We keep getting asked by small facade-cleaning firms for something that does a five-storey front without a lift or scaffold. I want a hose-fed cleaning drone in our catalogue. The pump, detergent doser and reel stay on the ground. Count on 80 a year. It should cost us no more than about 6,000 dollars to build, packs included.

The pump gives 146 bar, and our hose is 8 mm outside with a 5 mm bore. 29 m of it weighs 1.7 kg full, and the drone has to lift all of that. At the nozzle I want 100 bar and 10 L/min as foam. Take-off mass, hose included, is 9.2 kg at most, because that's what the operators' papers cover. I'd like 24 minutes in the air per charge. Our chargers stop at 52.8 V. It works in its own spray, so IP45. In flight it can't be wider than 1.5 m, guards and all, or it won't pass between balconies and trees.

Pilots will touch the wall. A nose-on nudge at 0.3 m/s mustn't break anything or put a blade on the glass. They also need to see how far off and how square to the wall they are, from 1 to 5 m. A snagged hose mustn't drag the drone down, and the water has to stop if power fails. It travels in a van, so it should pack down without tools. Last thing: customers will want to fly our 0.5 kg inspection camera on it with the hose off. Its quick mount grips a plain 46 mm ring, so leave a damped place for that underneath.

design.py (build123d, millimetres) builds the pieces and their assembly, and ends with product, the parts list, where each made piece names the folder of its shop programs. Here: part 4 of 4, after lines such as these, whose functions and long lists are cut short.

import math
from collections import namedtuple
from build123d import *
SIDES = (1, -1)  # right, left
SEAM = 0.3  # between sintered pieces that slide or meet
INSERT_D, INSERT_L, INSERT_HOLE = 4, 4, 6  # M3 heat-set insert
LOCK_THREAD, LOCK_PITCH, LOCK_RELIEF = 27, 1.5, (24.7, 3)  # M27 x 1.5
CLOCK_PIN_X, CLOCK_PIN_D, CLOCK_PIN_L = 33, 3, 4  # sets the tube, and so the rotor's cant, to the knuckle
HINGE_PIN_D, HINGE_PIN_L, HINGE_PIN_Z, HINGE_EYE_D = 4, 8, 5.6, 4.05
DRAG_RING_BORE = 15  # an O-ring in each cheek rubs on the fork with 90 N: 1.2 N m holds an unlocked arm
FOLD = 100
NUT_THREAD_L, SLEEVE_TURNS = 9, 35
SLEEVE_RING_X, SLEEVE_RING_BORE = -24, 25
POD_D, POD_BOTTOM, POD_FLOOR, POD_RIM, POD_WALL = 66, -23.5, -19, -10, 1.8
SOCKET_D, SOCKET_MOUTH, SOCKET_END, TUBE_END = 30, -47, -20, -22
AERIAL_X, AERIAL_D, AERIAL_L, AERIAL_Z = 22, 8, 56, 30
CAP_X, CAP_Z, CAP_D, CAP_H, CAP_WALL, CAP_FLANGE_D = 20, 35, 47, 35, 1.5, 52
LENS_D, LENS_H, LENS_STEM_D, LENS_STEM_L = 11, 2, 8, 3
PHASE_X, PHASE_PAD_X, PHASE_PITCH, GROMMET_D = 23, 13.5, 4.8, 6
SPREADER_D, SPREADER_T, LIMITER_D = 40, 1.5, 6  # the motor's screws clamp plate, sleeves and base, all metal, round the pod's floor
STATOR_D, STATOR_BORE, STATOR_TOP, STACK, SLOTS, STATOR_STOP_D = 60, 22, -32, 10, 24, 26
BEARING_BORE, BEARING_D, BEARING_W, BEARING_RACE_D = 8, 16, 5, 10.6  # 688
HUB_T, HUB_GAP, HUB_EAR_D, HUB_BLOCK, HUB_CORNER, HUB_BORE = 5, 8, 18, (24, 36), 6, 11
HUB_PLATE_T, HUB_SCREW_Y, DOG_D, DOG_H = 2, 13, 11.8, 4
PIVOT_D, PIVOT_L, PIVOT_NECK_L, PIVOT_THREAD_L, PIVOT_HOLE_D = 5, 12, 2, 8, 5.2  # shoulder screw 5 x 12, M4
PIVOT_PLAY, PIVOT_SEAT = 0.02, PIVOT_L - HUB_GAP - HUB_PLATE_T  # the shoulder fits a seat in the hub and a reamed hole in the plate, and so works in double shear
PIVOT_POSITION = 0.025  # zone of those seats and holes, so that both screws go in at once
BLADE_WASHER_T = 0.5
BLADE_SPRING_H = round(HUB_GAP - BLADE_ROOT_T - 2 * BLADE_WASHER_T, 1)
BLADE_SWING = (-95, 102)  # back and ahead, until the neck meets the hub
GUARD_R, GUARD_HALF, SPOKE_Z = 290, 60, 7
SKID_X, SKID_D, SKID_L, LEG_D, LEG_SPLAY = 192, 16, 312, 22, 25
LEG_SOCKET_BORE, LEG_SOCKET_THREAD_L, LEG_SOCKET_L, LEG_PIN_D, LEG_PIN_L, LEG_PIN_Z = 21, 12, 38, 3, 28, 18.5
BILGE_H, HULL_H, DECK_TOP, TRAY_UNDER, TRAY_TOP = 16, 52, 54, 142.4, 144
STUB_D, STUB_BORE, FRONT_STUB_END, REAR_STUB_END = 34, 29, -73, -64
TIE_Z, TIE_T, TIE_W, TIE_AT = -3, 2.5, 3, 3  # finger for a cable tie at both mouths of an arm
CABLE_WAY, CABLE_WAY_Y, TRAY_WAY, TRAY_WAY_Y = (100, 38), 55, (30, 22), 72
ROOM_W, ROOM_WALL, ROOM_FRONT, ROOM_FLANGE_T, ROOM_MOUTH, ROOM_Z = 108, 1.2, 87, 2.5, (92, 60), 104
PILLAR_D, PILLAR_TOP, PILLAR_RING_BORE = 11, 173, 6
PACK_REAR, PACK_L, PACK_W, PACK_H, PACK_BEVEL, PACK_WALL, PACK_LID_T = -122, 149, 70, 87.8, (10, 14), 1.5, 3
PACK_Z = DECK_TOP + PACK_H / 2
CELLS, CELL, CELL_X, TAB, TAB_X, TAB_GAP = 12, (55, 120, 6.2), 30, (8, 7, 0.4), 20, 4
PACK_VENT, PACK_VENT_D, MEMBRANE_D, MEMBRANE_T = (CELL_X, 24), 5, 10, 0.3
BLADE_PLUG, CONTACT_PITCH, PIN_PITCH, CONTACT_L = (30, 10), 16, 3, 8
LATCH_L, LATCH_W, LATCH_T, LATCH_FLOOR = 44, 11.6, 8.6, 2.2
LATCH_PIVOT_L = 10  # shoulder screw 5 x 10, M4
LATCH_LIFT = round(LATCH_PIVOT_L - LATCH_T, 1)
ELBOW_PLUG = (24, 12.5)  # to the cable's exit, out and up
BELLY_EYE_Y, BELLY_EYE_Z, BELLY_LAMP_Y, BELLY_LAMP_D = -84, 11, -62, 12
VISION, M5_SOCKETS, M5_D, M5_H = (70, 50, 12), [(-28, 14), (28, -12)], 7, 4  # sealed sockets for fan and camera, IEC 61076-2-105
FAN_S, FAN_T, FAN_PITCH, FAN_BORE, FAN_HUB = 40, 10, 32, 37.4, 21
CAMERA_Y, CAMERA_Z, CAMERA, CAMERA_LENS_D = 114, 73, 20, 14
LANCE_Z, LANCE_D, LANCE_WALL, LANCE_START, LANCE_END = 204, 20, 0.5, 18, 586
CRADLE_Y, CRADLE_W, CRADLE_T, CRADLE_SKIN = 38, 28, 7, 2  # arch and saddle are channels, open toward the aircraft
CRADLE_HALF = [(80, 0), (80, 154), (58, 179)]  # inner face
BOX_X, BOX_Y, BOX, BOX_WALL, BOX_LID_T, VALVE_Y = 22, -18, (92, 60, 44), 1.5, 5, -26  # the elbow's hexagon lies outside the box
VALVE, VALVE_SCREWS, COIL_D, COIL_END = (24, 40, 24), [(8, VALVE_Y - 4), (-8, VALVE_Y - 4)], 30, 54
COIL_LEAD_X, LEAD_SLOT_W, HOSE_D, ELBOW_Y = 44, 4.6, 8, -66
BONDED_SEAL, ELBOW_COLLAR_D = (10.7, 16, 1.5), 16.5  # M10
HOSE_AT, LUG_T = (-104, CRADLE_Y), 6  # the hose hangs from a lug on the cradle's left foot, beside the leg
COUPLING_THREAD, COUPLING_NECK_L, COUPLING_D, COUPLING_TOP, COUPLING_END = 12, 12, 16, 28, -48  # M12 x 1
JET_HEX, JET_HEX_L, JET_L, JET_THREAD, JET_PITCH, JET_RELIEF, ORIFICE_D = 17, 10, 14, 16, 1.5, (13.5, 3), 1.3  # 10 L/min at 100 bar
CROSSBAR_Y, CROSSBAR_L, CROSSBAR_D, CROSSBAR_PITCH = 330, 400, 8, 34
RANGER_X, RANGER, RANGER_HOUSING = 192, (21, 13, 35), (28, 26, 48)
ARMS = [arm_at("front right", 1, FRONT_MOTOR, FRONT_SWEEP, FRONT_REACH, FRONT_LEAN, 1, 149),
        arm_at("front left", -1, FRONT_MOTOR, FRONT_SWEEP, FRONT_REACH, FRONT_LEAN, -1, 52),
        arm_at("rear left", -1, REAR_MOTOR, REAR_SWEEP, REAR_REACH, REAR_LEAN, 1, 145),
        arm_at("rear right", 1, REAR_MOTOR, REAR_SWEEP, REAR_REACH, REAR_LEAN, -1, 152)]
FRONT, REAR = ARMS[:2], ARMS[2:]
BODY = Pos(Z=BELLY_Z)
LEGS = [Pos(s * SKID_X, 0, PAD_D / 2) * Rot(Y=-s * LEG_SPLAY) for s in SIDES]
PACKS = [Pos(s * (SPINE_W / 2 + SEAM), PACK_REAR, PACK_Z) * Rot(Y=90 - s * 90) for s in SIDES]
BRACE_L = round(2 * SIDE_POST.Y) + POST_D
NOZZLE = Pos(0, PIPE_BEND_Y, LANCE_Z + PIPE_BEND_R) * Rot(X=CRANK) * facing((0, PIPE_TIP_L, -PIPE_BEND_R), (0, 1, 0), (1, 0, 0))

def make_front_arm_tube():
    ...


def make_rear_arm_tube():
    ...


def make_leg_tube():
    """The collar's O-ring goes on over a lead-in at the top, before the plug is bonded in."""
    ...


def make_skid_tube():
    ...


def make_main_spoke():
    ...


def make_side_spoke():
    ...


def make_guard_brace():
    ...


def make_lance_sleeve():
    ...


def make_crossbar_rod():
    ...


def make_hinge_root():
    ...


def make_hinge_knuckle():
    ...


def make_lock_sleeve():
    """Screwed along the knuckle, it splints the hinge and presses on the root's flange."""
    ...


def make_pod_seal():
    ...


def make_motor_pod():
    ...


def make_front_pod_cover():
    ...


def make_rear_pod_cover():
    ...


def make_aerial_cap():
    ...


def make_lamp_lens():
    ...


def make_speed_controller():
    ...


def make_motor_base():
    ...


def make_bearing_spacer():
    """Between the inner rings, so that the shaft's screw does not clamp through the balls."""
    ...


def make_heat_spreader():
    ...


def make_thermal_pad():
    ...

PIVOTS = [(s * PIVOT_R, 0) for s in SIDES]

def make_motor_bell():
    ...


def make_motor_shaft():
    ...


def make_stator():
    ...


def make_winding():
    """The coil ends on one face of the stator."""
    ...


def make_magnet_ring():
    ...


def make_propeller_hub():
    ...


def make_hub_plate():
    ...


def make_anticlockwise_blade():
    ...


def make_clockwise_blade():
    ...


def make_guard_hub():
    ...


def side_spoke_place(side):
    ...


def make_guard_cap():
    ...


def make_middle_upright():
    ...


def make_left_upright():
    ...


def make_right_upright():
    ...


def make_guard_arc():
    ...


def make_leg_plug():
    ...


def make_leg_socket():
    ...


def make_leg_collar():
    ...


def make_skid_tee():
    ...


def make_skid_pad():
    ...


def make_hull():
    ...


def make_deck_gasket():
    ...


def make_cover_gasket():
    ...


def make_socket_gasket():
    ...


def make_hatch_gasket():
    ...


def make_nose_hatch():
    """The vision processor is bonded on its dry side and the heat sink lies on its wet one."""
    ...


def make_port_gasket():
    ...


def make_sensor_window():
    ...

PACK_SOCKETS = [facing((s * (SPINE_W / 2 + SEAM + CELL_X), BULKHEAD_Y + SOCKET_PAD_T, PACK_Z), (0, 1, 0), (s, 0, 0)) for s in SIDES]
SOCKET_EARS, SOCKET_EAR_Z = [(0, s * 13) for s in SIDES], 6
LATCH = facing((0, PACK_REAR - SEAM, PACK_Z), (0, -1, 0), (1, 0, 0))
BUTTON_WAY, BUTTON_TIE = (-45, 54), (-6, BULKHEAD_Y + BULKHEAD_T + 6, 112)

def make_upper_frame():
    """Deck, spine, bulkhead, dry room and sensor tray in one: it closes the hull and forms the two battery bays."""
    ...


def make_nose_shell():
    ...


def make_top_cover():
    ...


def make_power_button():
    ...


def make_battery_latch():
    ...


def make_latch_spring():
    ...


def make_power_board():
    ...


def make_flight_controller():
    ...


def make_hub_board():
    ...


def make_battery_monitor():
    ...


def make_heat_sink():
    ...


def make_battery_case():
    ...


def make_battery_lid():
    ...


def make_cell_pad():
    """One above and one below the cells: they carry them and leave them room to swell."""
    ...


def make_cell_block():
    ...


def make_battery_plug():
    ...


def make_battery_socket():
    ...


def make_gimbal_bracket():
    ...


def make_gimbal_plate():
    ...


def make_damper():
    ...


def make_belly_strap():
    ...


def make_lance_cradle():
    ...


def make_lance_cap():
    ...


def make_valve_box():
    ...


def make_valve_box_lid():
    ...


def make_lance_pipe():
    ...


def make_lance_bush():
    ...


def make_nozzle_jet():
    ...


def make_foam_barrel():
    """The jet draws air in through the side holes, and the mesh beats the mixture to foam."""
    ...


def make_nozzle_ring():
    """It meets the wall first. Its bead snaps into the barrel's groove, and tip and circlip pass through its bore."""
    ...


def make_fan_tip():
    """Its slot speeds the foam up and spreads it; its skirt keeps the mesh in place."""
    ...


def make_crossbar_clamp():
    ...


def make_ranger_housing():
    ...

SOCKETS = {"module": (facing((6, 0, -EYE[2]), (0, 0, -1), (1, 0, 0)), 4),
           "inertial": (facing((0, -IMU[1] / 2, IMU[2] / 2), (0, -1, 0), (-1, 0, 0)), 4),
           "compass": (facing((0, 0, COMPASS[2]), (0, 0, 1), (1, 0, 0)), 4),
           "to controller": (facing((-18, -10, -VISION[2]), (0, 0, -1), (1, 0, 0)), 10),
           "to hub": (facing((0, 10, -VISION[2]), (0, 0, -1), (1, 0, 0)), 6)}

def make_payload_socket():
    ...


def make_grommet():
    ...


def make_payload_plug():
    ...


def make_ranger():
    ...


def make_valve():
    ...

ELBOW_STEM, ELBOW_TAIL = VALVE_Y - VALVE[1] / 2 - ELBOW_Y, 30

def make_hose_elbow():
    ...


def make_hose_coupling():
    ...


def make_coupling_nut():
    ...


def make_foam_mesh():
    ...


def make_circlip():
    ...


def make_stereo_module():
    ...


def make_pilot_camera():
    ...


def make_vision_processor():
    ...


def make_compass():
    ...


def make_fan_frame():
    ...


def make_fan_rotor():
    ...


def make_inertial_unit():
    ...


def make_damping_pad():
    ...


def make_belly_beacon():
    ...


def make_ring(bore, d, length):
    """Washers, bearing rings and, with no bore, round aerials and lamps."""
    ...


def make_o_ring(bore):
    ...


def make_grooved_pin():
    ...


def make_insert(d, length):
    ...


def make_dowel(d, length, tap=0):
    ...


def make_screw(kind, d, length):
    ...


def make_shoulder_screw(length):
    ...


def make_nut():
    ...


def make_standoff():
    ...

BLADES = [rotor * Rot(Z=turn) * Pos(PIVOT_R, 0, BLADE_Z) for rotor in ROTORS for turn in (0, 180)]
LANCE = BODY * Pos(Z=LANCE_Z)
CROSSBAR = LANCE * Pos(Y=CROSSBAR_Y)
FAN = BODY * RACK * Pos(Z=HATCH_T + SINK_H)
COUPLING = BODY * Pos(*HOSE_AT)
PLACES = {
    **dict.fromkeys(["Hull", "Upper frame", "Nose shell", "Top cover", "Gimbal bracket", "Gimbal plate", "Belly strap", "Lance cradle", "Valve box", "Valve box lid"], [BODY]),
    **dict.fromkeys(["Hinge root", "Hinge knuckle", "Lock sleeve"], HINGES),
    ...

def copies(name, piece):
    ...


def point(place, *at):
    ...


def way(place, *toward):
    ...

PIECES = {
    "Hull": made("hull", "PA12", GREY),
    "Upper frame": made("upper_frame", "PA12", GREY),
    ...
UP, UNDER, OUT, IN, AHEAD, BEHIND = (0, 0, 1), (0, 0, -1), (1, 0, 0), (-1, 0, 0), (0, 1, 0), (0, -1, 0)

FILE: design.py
def every(name, n=1, each=None):
    """The copies of a piece; with each, the nth set of so many."""
    each = each or len(PLACES[name])
    return [f"{name}-{k + 1}" for k in range((n - 1) * each, n * each)]


def place_of(copy):
    name, number = copy.rsplit("-", 1)
    return PLACES[name][int(number) - 1]


def put(names, side=UP, travel=30):
    """Steps that bring copies in from this side of their own frames."""
    return [{"put": [copy], "from": way(place_of(copy), *side), "travel": travel} for copy in ([names] if isinstance(names, str) else names)]


def together(names, side, travel=30):
    return [{**put(names[0], side, travel)[0], "put": names}]


def group(name, first, steps, place, side, travel):
    return [{"group": name, "steps": [{"put": [first]}, *steps]}, {"put": [f"@{name}"], "from": way(place, *side), "travel": travel}]


def joined(how, host, *others):
    return [[other, host, how] for other in others]


def arm_names(n):
    """Tube, pod cover, aerial and the two blades of the nth arm."""
    end, k = ("Front", n) if n < 3 else ("Rear", n - 2)
    blades = every("Anticlockwise blade" if ARMS[n - 1].spin > 0 else "Clockwise blade", (n + 1) // 2, 2)
    return f"{end} arm tube-{k}", f"{end} pod cover-{k}", f"{'Radio' if n < 3 else 'Satellite'} aerial-{k}", blades


def guard_names(n):
    return ([f"{name}-{n}" for name in ("Guard hub", "Guard cap", "Main spoke", "Middle upright", "Left upright", "Right upright", "Guard brace")]
            + every("Side spoke", n, 2) + every("Guard arc", n, 3) + every("Guard screw", n, 2) + every("Guard nut", n, 2))


def arm_bodies(n, arm):
    tube, cover, aerial, blades = arm_names(n)
    return {f"{arm.name} arm": [tube, cover, aerial, *[f"{name}-{n}" for name in ("Hinge knuckle", "Motor pod", "Motor base", "Stator", "Speed controller", "Lamp lens", "Arm lamp", "Grommet", "Pod pin",
                                                                                "Clocking pin", "Heat spreader", "Thermal pad", "Pod seal")],
                                *[c for name in ("Winding", "Bearing outer ring", "Drag ring", "Speed controller screw") for c in every(name, n, 2)],
                                *[c for name in ("Motor screw", "Motor sleeve", "Pod cover screw") for c in every(name, n, 4)],
                                *(guard_names(n) if arm in FRONT else [f"Aerial cap-{n - 2}"])],
            f"{arm.name} sleeve": [f"Lock sleeve-{n}"],
            f"{arm.name} rotor": [*[f"{name}-{n}" for name in ("Motor bell", "Motor shaft", "Magnet ring", "Shaft screw", "Bearing spacer", "Propeller hub", "Hub plate")],
                                  *[c for name in ("Bearing inner ring", "Hub screw", "Blade screw", "Blade spring") for c in every(name, n, 2)], *every("Blade washer", n, 4)],
            **{f"{arm.name} blade {k}": [blade] for k, blade in enumerate(blades, 1)}}


def stowed(arm):
    """Before an arm folds, its sleeve is run off and both blades are swung to point outward."""
    return {f"{arm.name} lock": 360 * SLEEVE_TURNS, f"{arm.name} rotor": (270 - arm.phase) % 360 - 180, f"{arm.name} blade 1": -85, f"{arm.name} blade 2": 85}


def arm_joints(n, arm):
    name, blades = arm.name, arm_names(n)[3]
    behind = {**stowed(ARMS[4 - n]), f"{ARMS[4 - n].name} fold": FOLD}  # the rear arms fold first, and the guards then pass under them
    return [{"name": f"{name} fold", "type": "hinge", "on": "body", "moves": f"{name} arm", "at": point(arm.hinge, 0, 0, 0), "axis": way(arm.hinge, *UP),
             "range": [0, FOLD], "after": {**stowed(arm), **(behind if arm in FRONT else {})}, "holds_by": [f"Lock sleeve-{n}", f"Hinge root-{n}"]},
            {"name": f"{name} lock", "type": "screw", "on": f"{name} arm", "moves": f"{name} sleeve", "at": point(arm.hinge, 0, 0, 0), "axis": way(arm.hinge, *OUT),
             "pitch": LOCK_PITCH, "range": [0, 360 * SLEEVE_TURNS], "comes_out": True},  # off its thread in just over seven turns, it is slid the other 41 mm and stays on the arm
            {"name": f"{name} rotor", "type": "hinge", "on": f"{name} arm", "moves": f"{name} rotor", "at": point(arm.place, 0, 0, STATOR_TOP), "axis": way(arm.place, *UP)},
            *[{"name": f"{name} blade {k + 1}", "type": "hinge", "on": f"{name} rotor", "moves": f"{name} blade {k + 1}", "at": point(BLADES[2 * n - 2 + k], 0, 0, 0),
               "axis": way(arm.place, *UP), "range": sorted(arm.spin * a for a in BLADE_SWING), "holds_by": [f"Blade washer-{4 * n - 2 + 2 * k}", blade]}
              for k, blade in enumerate(blades)]]


def arm_joins(n, arm):
    tube, cover, aerial, _ = arm_names(n)
    joins = [*joined("glue", "Hull-1", f"Hinge root-{n}"), *joined("press", f"Hinge root-{n}", *every("Hinge pin", n, 2)),
             *joined("glue", tube, f"Hinge knuckle-{n}", f"Motor pod-{n}"), *joined("glue", cover, aerial, f"Lamp lens-{n}", f"Arm lamp-{n}"),
             *joined("press", f"Motor pod-{n}", f"Pod pin-{n}"), *joined("snap", f"Motor base-{n}", f"Grommet-{n}"), *joined("glue", f"Heat spreader-{n}", f"Thermal pad-{n}"),
             *joined("press", f"Hinge knuckle-{n}", f"Clocking pin-{n}"), *joined("press", f"Motor pod-{n}", *every("Motor sleeve", n, 4)), *joined("glue", f"Motor pod-{n}", f"Pod seal-{n}"),
             *joined("glue", f"Motor base-{n}", *every("Motor screw", n, 4)), *joined("glue", f"Motor shaft-{n}", f"Shaft screw-{n}"),
             *joined("glue", f"Motor bell-{n}", *every("Hub screw", n, 2)), *joined("glue", f"Propeller hub-{n}", *every("Blade screw", n, 2)),
             *joined("glue", f"Motor base-{n}", f"Stator-{n}"), *joined("press", f"Motor base-{n}", *every("Bearing outer ring", n, 2)),
             *joined("glue", f"Motor bell-{n}", f"Magnet ring-{n}"), *joined("press", f"Motor shaft-{n}", f"Motor bell-{n}", *every("Bearing inner ring", n, 2))]
    if arm in REAR:
        return joins + joined("glue", cover, f"Aerial cap-{n - 2}")
    left, right = every("Side spoke", n, 2)
    arcs, brace = every("Guard arc", n, 3), f"Guard brace-{n}"
    return [*joins, *joined("glue", f"Guard hub-{n}", f"Main spoke-{n}", left, right),
            *joined("glue", f"Middle upright-{n}", f"Main spoke-{n}", *arcs), *joined("glue", f"Left upright-{n}", left, brace, *arcs),
            *joined("glue", f"Right upright-{n}", right, brace, *arcs)]


def arm_steps(n, arm):
    rings = list(zip(every("Bearing outer ring", n, 2), every("Bearing inner ring", n, 2)))
    bell = group(f"bell {n}", f"Motor bell-{n}", put(f"Magnet ring-{n}") + put(f"Motor shaft-{n}", UNDER, 40), arm.place, UNDER, 40)
    motor = [*put(f"Grommet-{n}"), *together(rings[0], UP), *put(f"Bearing spacer-{n}", UNDER), *together(rings[1], UNDER), *together([f"Stator-{n}", *every("Winding", n, 2)], UNDER), *bell,
             *put(f"Shaft screw-{n}")]
    steps = [*put(f"Hinge knuckle-{n}", IN, 50), *put([f"Clocking pin-{n}", f"Drag ring-{2 * n - 1}"]), *put(f"Drag ring-{2 * n}", UNDER),
             *group(f"root {n}", f"Hinge root-{n}", put(f"Sleeve ring-{n}", UP, 40), arm.hinge, IN, 60),
             *put(every("Hinge pin", n, 2)), *put(f"Lock sleeve-{n}", OUT, 320), *put(f"Motor pod-{n}", OUT, 40), *put(f"Pod pin-{n}"),
             *put(every("Motor sleeve", n, 4), UNDER), *group(f"motor {n}", f"Motor base-{n}", motor, arm.place, UNDER, 20),
             {"put": [f"Heat spreader-{n}"], "path": [way(arm.place, *move) for move in ((0, 0, 10.5), (7, 0, 0), (0, 0, 35))]},  # slid under the tie finger
             *put([*every("Motor screw", n, 4), f"Thermal pad-{n}", f"Speed controller-{n}", *every("Speed controller screw", n, 2), f"Pod seal-{n}"], UP, 45)]
    return group(f"arm {n}", arm_names(n)[0], steps, arm.hinge, OUT, 40) + put(every("Root screw", n, 2), UP, 15)


def pod_cover_steps(n, arm):
    _, cover, aerial, _ = arm_names(n)
    inside = put(aerial, UNDER, 100) if arm in FRONT else put([aerial, f"Aerial cap-{n - 2}"], UP, 40)
    return group(f"pod cover {n}", cover, put(f"Arm lamp-{n}", UNDER) + put(f"Lamp lens-{n}") + inside, arm.place, UP, 40) + put(every("Pod cover screw", n, 4))


def propeller_steps(n, arm):
    """The layers are stacked on the two screws, which stand in the plate as pilots, and are then screwed to the hub."""
    washers = every("Blade washer", n, 4)
    layers = [*put(every("Blade screw", n, 2) + every("Blade spring", n, 2)), *put(washers[1::2], UNDER), *put(arm_names(n)[3] + washers[::2])]
    stack = group(f"blades {n}", f"Hub plate-{n}", layers, arm.place, UNDER, 30)
    return group(f"propeller {n}", f"Propeller hub-{n}", stack, arm.place, UNDER, 20) + put(every("Hub screw", n, 2))


def guard_steps(n, arm):
    sides = [{"put": [f"{name} upright-{n}"], "from": way(arm.place * side_spoke_place(s), *UP), "travel": 30} for name, s in zip(("Left", "Right"), SIDES)]
    arcs = [{"put": [arc], "turn": {"at": point(arm.place, 0, 0, 0), "axis": way(arm.place, *UP), "angle": 2 * GUARD_HALF + 8}, "from": way(arm.place, *UNDER), "travel": 110}
            for arc in every("Guard arc", n, 3)]
    steps = [*put([f"Main spoke-{n}", *every("Side spoke", n, 2)]), *put(f"Middle upright-{n}", OUT), *sides, *arcs, *put(f"Guard brace-{n}", UP, BRACE_L + 10)]
    return (group(f"guard {n}", f"Guard hub-{n}", steps, arm.place, UP, 200)
            + group(f"guard cap {n}", f"Guard cap-{n}", put(every("Guard nut", n, 2)), arm.place, UNDER, 18) + put(every("Guard screw", n, 2)))


def leg_steps(n, leg):
    steps = [*group(f"collar {n}", f"Leg collar-{n}", put(f"Collar ring-{n}"), leg, UP, 20), *put(f"Leg plug-{n}", UP, 50), *put(f"Skid tee-{n}", UNDER, 40),
             *put([f"Plug pin-{n}", f"Leg pin-{n + 2}"]), *put(f"Skid tube-{n}", UP, 200), *put(every("Skid pad", n, 2))]
    return group(f"leg socket {n}", f"Leg socket-{n}", put(f"Leg pin-{n}"), leg, UNDER, 40) + group(f"leg {n}", f"Leg tube-{n}", steps, leg, UNDER, 40)


def battery_steps(n):
    core = group(f"cells {n}", f"Battery monitor-{n}", put(f"Battery plug-{n}") + put(f"Cell block-{n}", BEHIND) + put(every("Cell pad", n, 2)), BODY, AHEAD, 160)
    lid = group(f"lid {n}", f"Battery lid-{n}", put(f"Pack vent-{n}", UNDER), BODY, AHEAD, 30)
    return group(f"battery {n}", f"Battery case-{n}", core + lid, BODY, BEHIND, 170)


def for_arms(what, arms=ARMS):
    return [item for n, arm in enumerate(arms, 1) for item in what(n, arm)]


PACK_NAMES = ("right battery", "left battery")
BODIES = {"body": ["Hull-1"], **{name: members for n, arm in enumerate(ARMS, 1) for name, members in arm_bodies(n, arm).items()},
          **{pack: [f"{name}-{n}" for name in ("Battery case", "Battery lid", "Cell block", "Battery monitor", "Battery plug", "Pack vent")] + every("Cell pad", n, 2)
             for n, pack in enumerate(PACK_NAMES, 1)},
          "latch": ["Battery latch-1"], "fan": ["Fan rotor-1"]}

JOINTS = [*for_arms(arm_joints),
          {"name": "latch", "type": "turn-slide", "on": "body", "moves": "latch", "at": point(BODY * LATCH, 0, 0, 0), "axis": way(LATCH, *UP),
           "range": [0, LATCH_LIFT], "after": {"latch.slide": LATCH_LIFT}, "holds_by": ["Battery latch-1", "Upper frame-1"]},  # turning alone lifts it out of its notch
          *[{"name": pack, "type": "slide", "on": "body", "moves": pack, "at": point(BODY * place, CELL_X, PACK_L / 2, 0), "axis": BEHIND, "range": [0, PACK_L + 10],
             "after": {"latch.slide": LATCH_LIFT, "latch.turn": 90}, "comes_out": True} for pack, place in zip(PACK_NAMES, PACKS)],
          {"name": "fan", "type": "hinge", "on": "body", "moves": "fan", "at": point(FAN, 0, 0, 0), "axis": AHEAD}]

JOINS = [*for_arms(arm_joins),
         *[join for n in (1, 2) for join in (
             *joined("glue", "Hull-1", f"Leg socket-{n}"), *joined("press", f"Leg socket-{n}", f"Leg pin-{n}"),
             *joined("press", f"Leg plug-{n}", f"Plug pin-{n}"), *joined("press", f"Leg tube-{n}", f"Leg pin-{n + 2}"), *joined("glue", f"Skid tee-{n}", f"Leg pin-{n + 2}"),
             *joined("glue", f"Leg tube-{n}", f"Leg plug-{n}", f"Skid tee-{n}"), *joined("glue", f"Skid tube-{n}", f"Skid tee-{n}", *every("Skid pad", n, 2)),
             *joined("glue", f"Battery case-{n}", f"Battery lid-{n}", f"Cell block-{n}"), *joined("glue", f"Battery lid-{n}", f"Battery plug-{n}", f"Pack vent-{n}"),
             *joined("glue", f"Cell block-{n}", *every("Cell pad", n, 2)), *joined("solder", f"Battery monitor-{n}", f"Cell block-{n}", f"Battery plug-{n}"),
             *joined("glue", f"Ranger housing-{n}", f"Wall rangefinder-{n}", *every("Crossbar rod")))],
         *joined("press", "Hull-1", *every("Hull insert")), *joined("press", "Lance cradle-1", *every("Cradle insert")),
         *joined("press", "Upper frame-1", "Latch insert-1", *every("Deck insert"), *every("Pillar insert")),
         *joined("glue", "Lance pipe-1", "Water valve-1", "Nozzle jet-1"),
         *joined("glue", "Hull-1", "Deck gasket-1"), *joined("glue", "Upper frame-1", "Cover gasket-1", "Hatch gasket-1", "Compass-1", *every("Socket gasket")),  # self-adhesive
         *joined("glue", "Nose hatch-1", "Vision processor-1"), *joined("glue", "Valve box lid-1", "Kit beacon-1"),
         *joined("glue", "Hull-1", "Sensor window-6", "Belly beacon-1", "Damping pad-1"), *joined("glue", "Damping pad-1", "Inertial unit-1"),
         *joined("glue", "Top cover-1", *every("Sensor window", 1, 5), "Lamp lens-5", "Power button-1"), *joined("solder", "Hub board-1", "Payload socket-1"),
         *joined("snap", "Gimbal bracket-1", *every("Damper")), *joined("snap", "Gimbal plate-1", *every("Damper")), *joined("snap", "Valve box-1", "Grommet-5"),
         *joined("clamp", "Lance sleeve-1", *every("Lance cap"), "Crossbar clamp-1"), *joined("glue", "Lance sleeve-1", *every("Lance bush")),
         *joined("glue", "Crossbar clamp-1", *every("Crossbar rod")), *joined("press", "Foam barrel-1", "Foam mesh-1"),
         *joined("snap", "Foam barrel-1", "Tip circlip-1", "Nozzle ring-1")]

CROSSBAR_STEPS = [*put(every("Crossbar rod"), UP, 230), *put(every("Ranger housing"), OUT), *put(every("Wall rangefinder"), AHEAD)]
KIT_STEPS = [*put(every("Cradle insert"), UP, 10), *put(["Valve box-1", "Grommet-5", "Water valve-1"], UP, 50), *put(every("Valve screw")),
             *group("lance sleeve", "Lance sleeve-1", put(every("Lance bush")), BODY, UP, 40), *put(every("Lance cap") + every("Lance cap screw")),
             *group("crossbar", "Crossbar clamp-1", CROSSBAR_STEPS, BODY, AHEAD, 300), *put(["Crossbar screw-1", "Crossbar nut-1"]),
             *put("Lance pipe-1", AHEAD, 630), *put("Elbow seal-1", UNDER), *put("Hose elbow-1", BEHIND), *put(["Nozzle jet-1", "Foam barrel-1", "Foam mesh-1"], UP, 90),
             *group("fan tip", "Fan tip-1", put("Tip ring-1"), BODY * NOZZLE, UP, 90), *put(["Tip circlip-1", "Nozzle ring-1"]),
             *put("Hose coupling-1", UNDER, 40), *put("Coupling nut-1")]
HATCH_STEPS = [*put("Vision processor-1", UNDER), *put("Heat sink-1"), *together(["Fan frame-1", "Fan rotor-1"], UP, 50), *put(every("Fan screw"), UP, 60)]

ORDER = [{"put": ["Hull-1"]}, *put(every("Hull insert"), UP, 10), *put(["Sensor window-6", "Belly beacon-1"], UP, 60),
         *[{"put": [copy], "path": [(0, 0, 15), (0, -30, 0), (0, 0, 50)]} for copy in ("Damping pad-1", "Inertial unit-1")],  # under the ledge
         *put("Stereo module-6", UNDER, 60), *put(every("Module screw", 6, 2), UP, 60),
         *leg_steps(1, LEGS[0]), *leg_steps(2, LEGS[1]), *for_arms(arm_steps),
         *put(["Power board-1", *every("Standoff"), "Flight controller-1", *every("Stack screw"), "Deck gasket-1"], UP, 60),
         *group("upper frame", "Upper frame-1", [
             *put(["Latch insert-1", *every("Deck insert"), *every("Pillar insert")]), *put("Cover gasket-1", UP, 40),
             *[{"put": [copy], "path": [(0, 24, 0), (-s * 20, 0, 0), (0, 90, 0)]} for copy, s in zip(every("Battery socket"), SIDES)], *put(every("Socket screw"), UP, 110),
             *put([*every("Socket gasket"), "Hatch gasket-1", "Compass-1"], UP, 20)], BODY, UP, 40),
         *put(every("Sealing washer") + every("Deck screw"), UP, 60),
         *put(every("Stereo module", 1, 4), AHEAD), *put(["Stereo module-5", *every("Module screw", 1, 10)]),
         *group("hub board", "Hub board-1", put(["Payload socket-1", "Port gasket-1"]), BODY, UP, 30), *put(every("Hub board screw") + every("Pillar ring")),
         *group("nose hatch", "Nose hatch-1", HATCH_STEPS, BODY, AHEAD, 70), *put(every("Processor screw"), UP, 70),
         *put("Pilot camera-1", AHEAD, 50), *put(every("Camera screw"), UP, 60), *put("Nose shell-1", AHEAD, 120), *put(every("Nose screw")),
         *group("top cover", "Top cover-1", put([*every("Sensor window", 1, 5), "Lamp lens-5"]) + put("Power button-1", UNDER, 45), BODY, UP, 50), *put(every("Cover screw")),
         *for_arms(pod_cover_steps),
         *put("Gimbal bracket-1", UNDER), *put(every("Gimbal screw")), *put([*every("Damper"), "Gimbal plate-1"], UNDER),
         *put("Belly strap-1", UNDER), *put(every("Strap screw", 1, 4)),
         *group("washing kit", "Lance cradle-1", KIT_STEPS, BODY, UP, 200), *put(every("Anchor screw") + every("Strap screw", 2, 4)),
         *put("Payload plug-1"), *group("box lid", "Valve box lid-1", put("Kit beacon-1"), BODY, UP, 30), *put(every("Lid screw")),
         *for_arms(guard_steps, FRONT), *for_arms(propeller_steps),
         *battery_steps(1), *battery_steps(2), *put(["Battery latch-1", "Latch spring-1", "Latch screw-1"])]

# Wiring
#   VBAT   two 12S packs in parallel, 46.2 V (52.8 V full), each behind its switches and a 35 A fuse, on silicone wire for 38 A: 26 A in a loaded hover
#   +12V   converter on the power board, 3.5 A: flight controller, vision processor with its fan, hub board, water valve
#   +5V    a 2 A converter on the flight controller and one on the hub board: sensors, radio and beacons; +3V3 follows from it; the kit has a third
#   Rotors          a speed controller in each pod, behind a 20 A fuse, on silicone wire for 21 A: 10 A without end and 19 A at the peak, which
#                   are 12.5 and 21 A in the motor; sensorless; supply, command and aerial come through the arm
#   Water valve     low-side switch on the hub board, through the payload socket and the kit's harness, with both wall rangefinders and the kit's beacon
#   Sensors         inertial unit and belly module on the flight controller, compass and five modules on the hub board, the camera on the vision processor
#   Power button    on the hub board, with a lead of its own; fed from the cells, it boots each pack's monitor and controller, which close
#                   the pack's switches, or open them and so cut all drives

COLOURS = {"+12V": "orange", "+5V": "red", "+5V_KIT": "red", "GND": "black", "SCL": "yellow", "SDA": "green"}
STACK_NETS = ["+12V"] * 4 + ["GND"] * 5 + ["VSENSE", "SCL", "SDA"]
LINK_NETS = ["+12V"] * 3 + ["GND"] * 3 + ["LINK_TX", "LINK_RX", "D+", "D-"]


def board_end(board, number, **more):
    return {"board": board, "ref": f"J{number}", "keyed": "label", **more}


def unit_end(copy, by, at, out, row=None, **more):
    """An end on a bought unit, in that unit's frame."""
    place = place_of(copy)
    return {"on": copy, "by": by, "at": point(place, *at), "out": way(place, *out), **({"row": way(place, *row)} if row else {}), **more}


def socket_end(copy, name):
    mouth, pins = SOCKETS[name]
    return unit_end(copy, f"JST GH {pins}", mouth.position, way(mouth, *UP), way(mouth, *OUT), keyed="label")


def sealed_end(n):
    return unit_end(PROCESSOR, "M5 4", (*M5_SOCKETS[n - 1], M5_H), UP, keyed="label")


def beacon_end(copy):
    return unit_end(copy, "lead", (-BELLY_LAMP_D / 2 - 2, 0, 5), IN)


def hold(place, at, along, **how):
    return {**how, "at": point(place, *at), "along": way(place, *along)}


def led(place, *points):
    return [point(place, *p) for p in points]


def thin_wires(a, b, nets, amps=0.3, first=1):
    return [[net, f"{a}.{first + k}", f"{b}.{k + 1}", f"AWG28 {COLOURS.get(net, 'blue' if k % 2 else 'white')}", amps if net[0] in "+G" else 0.01] for k, net in enumerate(nets)]


def harness(name, ends, holds, runs, wires=(), cables=()):
    return {"name": name, "ends": ends, "holds": holds, "runs": runs, "wires": list(wires), "cables": list(cables)}


def covered(cover, *runs):
    return [{"via": run, "cover": cover} for run in runs]


def lead(name, a, b, length, points, nets, amps=0.3):
    return harness(name, {"a": a, "b": b}, {}, covered("twisted", ["a", length, *led(BODY, *points), "b"]), thin_wires("a", "b", nets, amps))


def serial(name):
    return ["+5V", "GND", f"{name}_TX", f"{name}_RX"]


def aerial_plug(arm, s, mate):
    """One half of the pair in the pod at which its cover comes off."""
    return {"by": "U.FL", "at": point(arm.place, *AERIAL_PLUG), "out": way(arm.place, 0, 0, s), "exit": way(arm.place, s, 0, 0), "body": f"{arm.name} arm", "mates": f"{arm.name} {mate}"}


def arm_harness(n, arm):
    controller, s = f"Speed controller-{n}", math.copysign(1, arm.place.position.X)
    if arm in FRONT:
        stub, length, leaves = FRONT_STUB_END, 349, AHEAD
        power, signal = [54, *led(BODY, (s * 20, 88, 23))], [88, *led(BODY, (s * 14, 70, 32), (s * 22, 93, 37))]
        radio = [90, *led(BODY, (28, 60, 35), (25, 92, 37))] if s > 0 else [110, *led(BODY, (16, 58, 35), (-12, 78, 39), (-25, 93, 38))]
    else:
        stub, length, leaves = REAR_STUB_END, 308, (-s, 0, 0)
        power = [70, *led(BODY, (s * 32, -74, 26), (s * 30, -98, 33))]
        signal, radio = [84, *led(BODY, (s * 34, -65, 35), (s * 27, -96, 38))], [94, *led(BODY, (s * 20, -65, 36), (s * 25, -96, 38))]
    ends = {"power": board_end("Power board-1", n), "signal": board_end(CONTROLLER, n), "radio": board_end(CONTROLLER, 10 + n, exit=leaves),
            "supply": board_end(controller, 1, out=way(arm.place, 0.35, 0, 0.87)), "command": board_end(controller, 2), "aerial": aerial_plug(arm, -1, "aerial.plug")}
    holds = {"hull": hold(arm.level, (stub - TIE_AT, 0, 0), OUT, tie="Hull-1"), "pod": hold(arm.place, (SOCKET_END + TIE_AT, 0, 0), OUT, tie=f"Motor pod-{n}")}
    runs = [["power", *power, "hull"], ["radio", *radio, "hull"], ["hull", length, *led(arm.hinge, (0, 2, 0)), "pod"], ["pod", 17.6, "supply"],
            ["pod", 27, *led(arm.place, (-6, -6, 2)), "aerial"],
            *covered("twisted", ["signal", *signal, "hull"], ["pod", 30, *led(arm.place, (-5, 0, 4)), "command"])]
    wires = [[f"ARM{n}>VBAT", "power.2", "supply.1", "AWG16 silicone red", 10], ["GND", "power.1", "supply.2", "AWG16 silicone black", 10],
             *thin_wires("signal", "command", ["GND", f"PWM{n}>PWM", f"TLM{n}>TLM"])]
    return harness(f"{arm.name} arm", ends, holds, runs, wires, [{"kind": "coax", "d": COAX_D, "from": "radio", "to": "aerial"}])


def aerial_lead(n, arm):
    ends = {"plug": aerial_plug(arm, 1, "arm.aerial"), "aerial": unit_end(arm_names(n)[2], "lead", (0, 0, 0), UNDER)}
    run = ["plug", 120, *led(arm.place, (18, -7, 4), (18, 7, 4), (4, 13, 6), (-8, 4, 9), (0, -7, 10), (14, -3, 11), (CAP_X, 0, 20)), "aerial"]
    return harness(f"{arm.name} aerial", ends, {}, [run], cables=[{"kind": "coax", "d": COAX_D, "from": "plug", "to": "aerial"}])


def motor_leads(n, arm):
    """They rise through the board's notch, and are soldered from above."""
    ends = {"coils": unit_end(f"Winding-{2 * n - 1}", "lead", (PHASE_X, 0, 3), UP, AHEAD, pitch=2.1), "bridge": board_end(f"Speed controller-{n}", 3, out=way(arm.place, *UP))}
    wires = [[phase, f"coils.{k}", f"bridge.{k}", f"AWG16 PTFE {colour}", 12.5] for k, (phase, colour) in enumerate(zip("UVW", ("brown", "black", "grey")), 1)]
    run = ["coils", 48.5, *led(arm.place, (PHASE_X + 2, 0, -8), (PHASE_X - 4, 0, 0)), "bridge"]
    return {**harness(f"{arm.name} motor", ends, {}, [run], wires), "after": f"Speed controller screw-{2 * n}"}


def lamp_leads(n, arm):
    ends = {"board": board_end(f"Speed controller-{n}", 4), "lamp": unit_end(f"Arm lamp-{n}", "lead", (0, 0, 2.5), UP)}
    runs = covered("twisted", ["board", 90, *led(arm.place, (-2, 15, 3), (-13, 8, 9), (-13, -3, 12), (0, -3, 14), (16, 3, 14)), "lamp"])
    return harness(f"{arm.name} lamp", ends, {}, runs, thin_wires("board", "lamp", ["GND", "LED"], 0.01))


def battery_harness(n, s):
    """Long enough to be plugged in the open hull, with the deck held above it; the slack then lies in the dry room."""
    socket, back, x = f"Battery socket-{n}", SOCKET_EAR_Z + 3, PACK_SOCKETS[n - 1].position.X
    ends = {"blades": unit_end(socket, "solder", (0, -s, back), UP, OUT, pitch=CONTACT_PITCH), "pins": unit_end(socket, "solder", (0, s * 3.5, back), UP, OUT, pitch=PIN_PITCH),
            "power": board_end("Power board-1", 4 + n), "bus": board_end("Power board-1", 6 + n)}
    runs = [["blades", 145, *led(BODY, (x, 56, 106), (x - s * 4, 62, 122), (x - s * 17, 62, 118), (x - s * 18, 60, 90), (x - s * 8, 55, 60)), "power"],
            *covered("twisted", ["pins", 70, *led(BODY, (x + s * 5, 50, 108), (x + s * 12, 58, 124)), "tape", 96, *led(BODY, (x + s * 7, 48, 60)), "bus"])]
    wires = [["VBAT", "blades.1", "power.2", "AWG12 silicone red", 26], ["GND", "blades.2", "power.1", "AWG12 silicone black", 26], *thin_wires("pins", "bus", ["SCL", "SDA", "KEY"])]
    tape = hold(BODY, (s * (ROOM_W / 2 - 1), 64, ROOM_Z), UNDER, by="tape", on="Upper frame-1", after="Deck screw-8")
    return harness(PACK_NAMES[n - 1], ends, {"tape": tape}, runs, wires)


def button_lead():
    ends = {"button": board_end(HUB, 8, after="Hub board screw-4"), "power": board_end("Power board-1", 10)}
    runs = covered("twisted", ["button", 94, *led(BODY, (*BUTTON_WAY, TRAY_UNDER)), "tie"], ["tie", 108, *led(BODY, (-24, 44, 62)), "power"])
    tie = hold(BODY, BUTTON_TIE, UNDER, tie="Upper frame-1", after="Hub board screw-4")
    return harness("power button", ends, {"tie": tie}, runs, thin_wires("button", "power", ["KEY", "KEY_FEED"]))


def kit_harness():
    """Every unit comes with a potted lead, and the splice lies in adhesive-lined shrink tube, so the sealed plug is its only contact."""
    beside, below = LANCE_D / 2 + 1.6, (CROSSBAR_PITCH - CROSSBAR_D) / 2 - 1.6
    ends = {"plug": {**unit_end("Payload plug-1", "M8 8", (ELBOW_PLUG[0], 0, ELBOW_PLUG[1]), OUT), "on": "Payload socket-1", "drawn": "Payload plug-1", "fitted_in_place": True},
            "valve": unit_end("Water valve-1", "lead", (COIL_LEAD_X, COIL_D / 2, 0), AHEAD, OUT, pitch=3), "beacon": beacon_end("Kit beacon-1"),
            "splice": hold(LANCE, (0, CROSSBAR_Y - 45, beside + 1), AHEAD, by="splice")}
    holds = {"rear tie": hold(LANCE, (beside, 150, 0), AHEAD, tie="Lance sleeve-1"), "front tie": hold(LANCE, (0, CROSSBAR_Y - 80, beside), AHEAD, tie="Lance sleeve-1"),
             "fork": hold(LANCE, (COIL_LEAD_X, BOX_Y + BOX[1] / 2 - 5, 0), BEHIND)}
    runs = [*covered("sleeve", ["plug", 75, *led(LANCE, (60, 50, -7), (COIL_LEAD_X, 22, 0)), "fork"], ["plug", 115, *led(LANCE, (58, 76, -7), (32, 118, 0)), "rear tie"],
                     ["rear tie", 104, *led(LANCE, (9, 200, 9)), "front tie"], ["front tie", 35, "splice"]),
            ["fork", 19, "valve"], *covered("twisted", ["fork", 85, *led(LANCE, (36, -3, -6), (22, 0, -10), (11, 2, 4), (10, -2, 20)), "beacon"])]
    wires = [["COIL", "plug.1", "valve.1", "AWG24 brown", 0.7], ["VALVE", "plug.2", "valve.2", "AWG24 blue", 0.7],
             *thin_wires("plug", "splice", ["+5V_KIT", "GND", "RANGE1", "RANGE2"], 0.2, 3),
             ["+5V_KIT", "plug.3", "beacon.1", "AWG28 red", 0.2], ["KIT_LAMP", "plug.7", "beacon.2", "AWG28 grey", 0.2]]
    for n, (side, s) in enumerate(zip(("right", "left"), SIDES), 1):
        ends[side] = unit_end(f"Wall rangefinder-{n}", "lead", (0, 0, 0), BEHIND, UP)
        holds.update({f"{side} {x}": hold(CROSSBAR, (s * x, 0, below), (s, 0, 0), tie="Crossbar rod-2") for x in (60, 150)})
        runs += covered("sleeve", ["splice", 85, *led(CROSSBAR, (s * 20, -16, 13)), f"{side} 60"], [f"{side} 60", 91, f"{side} 150"],
                        [f"{side} 150", 50, *led(CROSSBAR, (s * (RANGER_X - 14), -1, 0)), side])
        wires += [*thin_wires("splice", side, ["+5V_KIT", "GND"], 0.1), [f"RANGE{n}", f"splice.{2 + n}", f"{side}.3", "AWG28 white", 0.01]]
    return harness("washing kit", ends, holds, runs, wires)


def water_hoses():
    """The pump gives 146 bar, of which 46 are lost in 29 m. The long hose hangs from the coupling, and lets go of it if it snags."""
    x, y = HOSE_AT
    hose = [{"kind": f"black aramid-braided thermoplastic high-pressure hose {HOSE_D}x5, DN5, 250 bar", "d": HOSE_D, "from": "a", "to": "b"}]
    feed = {"a": unit_end("Hose elbow-1", "fitting", (-ELBOW_TAIL, 0, 0), IN), "b": unit_end("Hose coupling-1", "fitting", (0, 0, COUPLING_TOP), UP)}
    ground = {"a": unit_end("Hose coupling-1", "fitting", (0, 0, COUPLING_END), UNDER), "b": {"by": "open", "at": (x - 200, y + 460, HOSE_D / 2), "out": (0.4, -0.92, 0)}}
    tie = hold(BODY, (-CRADLE_HALF[0][0] - CRADLE_T - HOSE_D / 2 - SEAM, y, PACK_Z), UNDER, tie="Lance cradle-1")
    return [harness("feed hose", feed, {"tie": tie}, [["a", 210, *led(BODY, (-68, -46, 203), (-86, 0, 192), (-92, 30, 155)), "tie", 74, "b"]], cables=hose),
            harness("ground hose", ground, {}, [["a", 588, (x - 24, y + 54, 88), (x - 84, y + 192, 20), "b"]], cables=hose)]


def fitted(after, *harnesses):
    return [{**h, "after": after} for h in harnesses]


CONTROLLER, HUB, PROCESSOR = "Flight controller-1", "Hub board-1", "Vision processor-1"
COAX_D, AERIAL_PLUG = 1.13, (6, -12, 4)
MODULE_WAYS = [(50, [(-14, 100, 164)]), (84, [(8, -92, 154), (30, -80, 152), (42, -62, 160)]), (50, [(43, 4, 164), (35, -10, 156)]),
               (50, [(-43, -8, 164), (-35, -22, 156)]), (88, [(-8, -90, 149), (-30, -80, 151), (-42, -62, 160)])]
HARNESSES = [
    *[motor_leads(n, arm) for n, arm in enumerate(ARMS, 1)],
    *fitted("Stack screw-4", *[leads(n, arm) for n, arm in enumerate(ARMS, 1) for leads in (arm_harness, aerial_lead, lamp_leads)],
            lead("stack", board_end("Power board-1", 9), board_end(CONTROLLER, 5), 32, [(0, -53, 20)], STACK_NETS, 0.9),
            lead("belly module", board_end(CONTROLLER, 6), socket_end("Stereo module-6", "module"), 50, [(10, -70, 34)], serial("EYE6")),
            lead("inertial unit", board_end(CONTROLLER, 8), socket_end("Inertial unit-1", "inertial"), 50, [(0, 66, 22)], serial("IMU"), 0.1),
            lead("belly beacon", board_end(CONTROLLER, 9), beacon_end("Belly beacon-1"), 45, [(-19, -58, 17)], ["+5V", "BEACON"], 0.2),
            *[battery_harness(n, s) for n, s in enumerate(SIDES, 1)], button_lead(),
            lead("vision link", board_end(CONTROLLER, 7), socket_end(PROCESSOR, "to controller"), 135, [(2, 42, 47), (4, 62, 70), (2, 44, 92), (8, 52, 104)], LINK_NETS, 0.8)),
    *fitted("Hub board screw-4",
            lead("hub link", board_end(HUB, 6), socket_end(PROCESSOR, "to hub"), 115, [(0, 89, 160), (0, TRAY_WAY_Y, TRAY_UNDER), (0, 46, 130), (0, 50, 114)],
                 ["+12V"] * 2 + ["GND"] * 2 + ["HUB_TX", "HUB_RX"], 0.9),
            lead("compass", board_end(HUB, 9), socket_end("Compass-1", "compass"), 75, [(-44, -47, 168), (-53, -66, 167), (-54, -86, 166)], ["+5V", "GND", "SCL", "SDA"], 0.01),
            *[lead(f"module {n}", board_end(HUB, n), socket_end(f"Stereo module-{n}", "module"), *laid, serial(f"EYE{n}")) for n, laid in enumerate(MODULE_WAYS, 1)]),
    *fitted("Camera screw-2", lead("fan", sealed_end(1), unit_end("Fan frame-1", "lead", (-FAN_S / 2, 0, 2), IN), 45, [(30, 125, 110), (32, 114, ROOM_Z)], ["+12V", "GND"], 0.1),
            lead("pilot camera", sealed_end(2), unit_end("Pilot camera-1", "lead", (-CAMERA / 2, 0, 0), IN), 45, [(-28, 126, 82), (-22, 117, CAMERA_Z)], ["+5V", "GND", "D+", "D-"], 0.2)),
    *fitted("Payload plug-1", kit_harness(), *water_hoses()),
]

if __name__ == "__main__":
    assembly = Compound(children=[
        *copies("Hull", make_hull()),  # Hull
        *copies("Upper frame", make_upper_frame()),  # Upper frame
        *copies("Nose shell", make_nose_shell()),  # Nose shell
        *copies("Top cover", make_top_cover()),  # Top cover
        *copies("Sensor window", make_sensor_window()),  # Sensor window
        *copies("Lamp lens", make_lamp_lens()),  # Lamp lens
        *copies("Power button", make_power_button()),  # Power button
        *copies("Hull insert", make_insert(3, INSERT_L)),  # Hull insert
        *copies("Deck insert", make_insert(3, INSERT_L)),  # Deck insert
        *copies("Deck screw", make_screw("cap", 3, 8)),  # Deck screw
        *copies("Sealing washer", make_ring(3.2, 7, 0.5)),  # Sealing washer
        *copies("Nose screw", make_screw("tapping", 2.9, 9.5)),  # Nose screw
        *copies("Pillar insert", make_insert(4, 6)),  # Pillar insert
        *copies("Pillar ring", make_o_ring(PILLAR_RING_BORE)),  # Pillar ring
        *copies("Cover screw", make_screw("button", 4, 10)),  # Cover screw
        *copies("Anchor screw", make_screw("button", 4, 20)),  # Anchor screw
        *copies("Deck gasket", make_deck_gasket()),  # Deck gasket
        *copies("Cover gasket", make_cover_gasket()),  # Cover gasket
        *copies("Socket gasket", make_socket_gasket()),  # Socket gasket
        *copies("Port gasket", make_port_gasket()),  # Port gasket
        *copies("Hatch gasket", make_hatch_gasket()),  # Hatch gasket
        *copies("Nose hatch", make_nose_hatch()),  # Nose hatch
        *copies("Hinge root", make_hinge_root()),  # Hinge root
        *copies("Hinge knuckle", make_hinge_knuckle()),  # Hinge knuckle
        *copies("Lock sleeve", make_lock_sleeve()),  # Lock sleeve
        *copies("Hinge pin", make_dowel(HINGE_PIN_D, HINGE_PIN_L, 2)),  # Hinge pin
        *copies("Drag ring", make_o_ring(DRAG_RING_BORE)),  # Drag ring
        *copies("Clocking pin", make_dowel(CLOCK_PIN_D, CLOCK_PIN_L)),  # Clocking pin
        *copies("Sleeve ring", make_o_ring(SLEEVE_RING_BORE)),  # Sleeve ring
        *copies("Root screw", make_screw("button", 3, 8)),  # Root screw
        *copies("Front arm tube", make_front_arm_tube()),  # Front arm tube
        *copies("Rear arm tube", make_rear_arm_tube()),  # Rear arm tube
        *copies("Motor pod", make_motor_pod()),  # Motor pod
        *copies("Front pod cover", make_front_pod_cover()),  # Front pod cover
        *copies("Rear pod cover", make_rear_pod_cover()),  # Rear pod cover
        *copies("Aerial cap", make_aerial_cap()),  # Aerial cap
        *copies("Pod cover screw", make_screw("tapping", 2.9, 9.5)),  # Pod cover screw
        *copies("Pod seal", make_pod_seal()),  # Pod seal
        *copies("Pod pin", make_grooved_pin()),  # Pod pin
        *copies("Radio aerial", make_ring(0, AERIAL_D, AERIAL_L)),  # Radio aerial
        *copies("Satellite aerial", make_ring(0, 38, 26)),  # Satellite aerial
        *copies("Arm lamp", make_ring(0, LENS_STEM_D, 2.5)),  # Arm lamp
        *copies("Speed controller", make_speed_controller()),  # Speed controller
        *copies("Speed controller screw", make_screw("tapping", 2.9, 8)),  # Speed controller screw
        *copies("Thermal pad", make_thermal_pad()),  # Thermal pad
        *copies("Heat spreader", make_heat_spreader()),  # Heat spreader
        *copies("Motor sleeve", make_ring(3.2, LIMITER_D, POD_FLOOR - POD_BOTTOM)),  # Motor sleeve
        *copies("Motor base", make_motor_base()),  # Motor base
        *copies("Motor bell", make_motor_bell()),  # Motor bell
        *copies("Motor shaft", make_motor_shaft()),  # Motor shaft
        *copies("Bearing spacer", make_bearing_spacer()),  # Bearing spacer
        *copies("Stator", make_stator()),  # Stator
        *copies("Winding", make_winding()),  # Winding
        *copies("Magnet ring", make_magnet_ring()),  # Magnet ring
        *copies("Bearing outer ring", make_ring(BEARING_RACE_D + 0.4, BEARING_D, BEARING_W)),  # Bearing outer ring
        *copies("Bearing inner ring", make_ring(BEARING_BORE, BEARING_RACE_D, BEARING_W)),  # Bearing inner ring
        *copies("Shaft screw", make_screw("flanged", 4, 8)),  # Shaft screw
        *copies("Motor screw", make_screw("button", 3, 10)),  # Motor screw
        *copies("Propeller hub", make_propeller_hub()),  # Propeller hub
        *copies("Hub plate", make_hub_plate()),  # Hub plate
        *copies("Anticlockwise blade", make_anticlockwise_blade()),  # Anticlockwise blade
        *copies("Clockwise blade", make_clockwise_blade()),  # Clockwise blade
        *copies("Blade washer", make_ring(5.3, 16, BLADE_WASHER_T)),  # Blade washer
        *copies("Blade spring", make_ring(5.3, 10, BLADE_SPRING_H)),  # Blade spring
        *copies("Blade screw", make_shoulder_screw(PIVOT_L)),  # Blade screw
        *copies("Hub screw", make_screw("button", 3, 20)),  # Hub screw
        *copies("Guard hub", make_guard_hub()),  # Guard hub
        *copies("Guard cap", make_guard_cap()),  # Guard cap
        *copies("Guard screw", make_screw("cap", 3, 20)),  # Guard screw
        *copies("Guard nut", make_nut()),  # Guard nut
        *copies("Main spoke", make_main_spoke()),  # Main spoke
        *copies("Side spoke", make_side_spoke()),  # Side spoke
        *copies("Guard brace", make_guard_brace()),  # Guard brace
        *copies("Guard arc", make_guard_arc()),  # Guard arc
        *copies("Middle upright", make_middle_upright()),  # Middle upright
        *copies("Left upright", make_left_upright()),  # Left upright
        *copies("Right upright", make_right_upright()),  # Right upright
        *copies("Leg socket", make_leg_socket()),  # Leg socket
        *copies("Leg pin", make_dowel(LEG_PIN_D, LEG_PIN_L)),  # Leg pin
        *copies("Plug pin", make_dowel(LEG_PIN_D, LEG_D)),  # Plug pin
        *copies("Leg plug", make_leg_plug()),  # Leg plug
        *copies("Leg collar", make_leg_collar()),  # Leg collar
        *copies("Collar ring", make_o_ring(LEG_D)),  # Collar ring
        *copies("Leg tube", make_leg_tube()),  # Leg tube
        *copies("Skid tee", make_skid_tee()),  # Skid tee
        *copies("Skid tube", make_skid_tube()),  # Skid tube
        *copies("Skid pad", make_skid_pad()),  # Skid pad
        *copies("Power board", make_power_board()),  # Power board
        *copies("Flight controller", make_flight_controller()),  # Flight controller
        *copies("Hub board", make_hub_board()),  # Hub board
        *copies("Standoff", make_standoff()),  # Standoff
        *copies("Stack screw", make_screw("button", 3, 6)),  # Stack screw
        *copies("Hub board screw", make_screw("tapping", 2.9, 9.5)),  # Hub board screw
        *copies("Payload socket", make_payload_socket()),  # Payload socket
        *copies("Payload plug", make_payload_plug()),  # Payload plug
        *copies("Stereo module", make_stereo_module()),  # Stereo module
        *copies("Module screw", make_screw("tapping", 2.9, 20)),  # Module screw
        *copies("Belly beacon", make_belly_beacon()),  # Belly beacon
        *copies("Damping pad", make_damping_pad()),  # Damping pad
        *copies("Inertial unit", make_inertial_unit()),  # Inertial unit
        *copies("Vision processor", make_vision_processor()),  # Vision processor
        *copies("Processor screw", make_screw("tapping", 2.9, 8)),  # Processor screw
        *copies("Heat sink", make_heat_sink()),  # Heat sink
        *copies("Fan frame", make_fan_frame()),  # Fan frame
        *copies("Fan rotor", make_fan_rotor()),  # Fan rotor
        *copies("Fan screw", make_screw("button", 3, 30)),  # Fan screw
        *copies("Pilot camera", make_pilot_camera()),  # Pilot camera
        *copies("Camera screw", make_screw("tapping", 2.9, 9.5)),  # Camera screw
        *copies("Compass", make_compass()),  # Compass
        *copies("Battery case", make_battery_case()),  # Battery case
        *copies("Battery lid", make_battery_lid()),  # Battery lid
        *copies("Cell pad", make_cell_pad()),  # Cell pad
        *copies("Pack vent", make_ring(0, MEMBRANE_D, MEMBRANE_T)),  # Pack vent
        *copies("Battery monitor", make_battery_monitor()),  # Battery monitor
        *copies("Cell block", make_cell_block()),  # Cell block
        *copies("Battery plug", make_battery_plug()),  # Battery plug
        *copies("Battery socket", make_battery_socket()),  # Battery socket
        *copies("Socket screw", make_screw("tapping", 2.9, 9.5)),  # Socket screw
        *copies("Battery latch", make_battery_latch()),  # Battery latch
        *copies("Latch insert", make_insert(4, PIVOT_THREAD_L)),  # Latch insert
        *copies("Latch spring", make_latch_spring()),  # Latch spring
        *copies("Latch screw", make_shoulder_screw(LATCH_PIVOT_L)),  # Latch screw
        *copies("Gimbal bracket", make_gimbal_bracket()),  # Gimbal bracket
        *copies("Gimbal plate", make_gimbal_plate()),  # Gimbal plate
        *copies("Damper", make_damper()),  # Damper
        *copies("Gimbal screw", make_screw("button", 3, 8)),  # Gimbal screw
        *copies("Belly strap", make_belly_strap()),  # Belly strap
        *copies("Lance cradle", make_lance_cradle()),  # Lance cradle
        *copies("Cradle insert", make_insert(3, INSERT_L)),  # Cradle insert
        *copies("Strap screw", make_screw("button", 3, 10)),  # Strap screw
        *copies("Lance cap", make_lance_cap()),  # Lance cap
        *copies("Lance cap screw", make_screw("cap", 3, 10)),  # Lance cap screw
        *copies("Valve box", make_valve_box()),  # Valve box
        *copies("Valve box lid", make_valve_box_lid()),  # Valve box lid
        *copies("Lid screw", make_screw("tapping", 2.9, 9.5)),  # Lid screw
        *copies("Grommet", make_grommet()),  # Grommet
        *copies("Water valve", make_valve()),  # Water valve
        *copies("Valve screw", make_screw("countersunk", 4, 20)),  # Valve screw
        *copies("Hose elbow", make_hose_elbow()),  # Hose elbow
        *copies("Elbow seal", make_ring(*BONDED_SEAL)),  # Elbow seal
        *copies("Lance pipe", make_lance_pipe()),  # Lance pipe
        *copies("Lance sleeve", make_lance_sleeve()),  # Lance sleeve
        *copies("Lance bush", make_lance_bush()),  # Lance bush
        *copies("Nozzle jet", make_nozzle_jet()),  # Nozzle jet
        *copies("Foam barrel", make_foam_barrel()),  # Foam barrel
        *copies("Foam mesh", make_foam_mesh()),  # Foam mesh
        *copies("Fan tip", make_fan_tip()),  # Fan tip
        *copies("Nozzle ring", make_nozzle_ring()),  # Nozzle ring
        *copies("Tip ring", make_o_ring(SLEEVE_RING_BORE)),  # Tip ring
        *copies("Tip circlip", make_circlip()),  # Tip circlip
        *copies("Crossbar clamp", make_crossbar_clamp()),  # Crossbar clamp
        *copies("Crossbar rod", make_crossbar_rod()),  # Crossbar rod
        *copies("Crossbar screw", make_screw("cap", 3, 20)),  # Crossbar screw
        *copies("Crossbar nut", make_nut()),  # Crossbar nut
        *copies("Ranger housing", make_ranger_housing()),  # Ranger housing
        *copies("Wall rangefinder", make_ranger()),  # Wall rangefinder
        *copies("Hose coupling", make_hose_coupling()),  # Hose coupling
        *copies("Coupling nut", make_coupling_nut()),  # Coupling nut
        *copies("Kit beacon", make_belly_beacon()),  # Kit beacon
    ])

    product = {
        "name": "Facade cleaning spray drone",
        "yearly": 80,
        "pieces": PIECES,
        "bodies": BODIES,
        "joins": JOINS,
        "joints": JOINTS,
        "stops": [{"joint": f"{arm.name} fold", "at": at, "between": [f"Hinge knuckle-{n}", f"Hinge root-{n}"]} for n, arm in enumerate(ARMS, 1) for at in (0, FOLD)],
        # 0.08 N m an ampere: 12.5 A without end, 21 A at the peak; 4,800 rpm
        "drives": [*[{"joint": f"{arm.name} rotor", "by": [f"Stator-{n}", f"Magnet ring-{n}"], "rated": 1.0, "peak": 1.7, "speed": 28800} for n, arm in enumerate(ARMS, 1)],
                   {"joint": "fan", "by": ["Fan frame-1", "Fan rotor-1"], "rated": 0.0005, "peak": 0.001, "speed": 36000}],
        "springs": [{"copy": "Latch spring-1", "from": ["latch", point(BODY * LATCH, 0, 0, LATCH_FLOOR)], "to": ["body", point(BODY * LATCH, 0, 0, LATCH_PIVOT_L)]}],
        "tools": [{"on": "Hose coupling-1", "at": point(COUPLING, 0, 0, COUPLING_END), "payload_kg": 1.7}],
        "balances": True,
        "harnesses": HARNESSES,
        "tolerances": {name: {"features": [{"at": [x, y, z], "d": PIVOT_D, "size": "H7", "position": PIVOT_POSITION} for x, y in PIVOTS]}
                       for name, z in (("Hub plate", HUB_PLATE_T / 2), ("Propeller hub", PIVOT_SEAT / 2 - HUB_T))},
        "order": ORDER,
        "show": [{"move": {"fan": turns * 360, **{f"{arm.name} rotor": arm.spin * turns * 360 for arm in ARMS}}, "seconds": seconds, "steady": True}
                 for turns, seconds in ((1, 1.5), (4, 1.5), (14, 3))],
        "spec": {"grams": 7400,
                 "volts": 52.8, "ip": 45, "run_hours": 0.4,
                 "loads": [{"on": "Foam barrel-1", "newtons": 24, "way": way(NOZZLE, *UNDER)}, {"on": "Hose coupling-1", "newtons": 17, "way": UNDER},
                           {"in": "Lance pipe-1", "bar": 100}],
                 "flows": [{"of": "water", "bar": 100, "in": point(LANCE, 2 - ELBOW_TAIL, ELBOW_Y, 0), "out": point(BODY * NOZZLE, 0, 0, JET_L - 1), "bore": 1.2}]},
    }
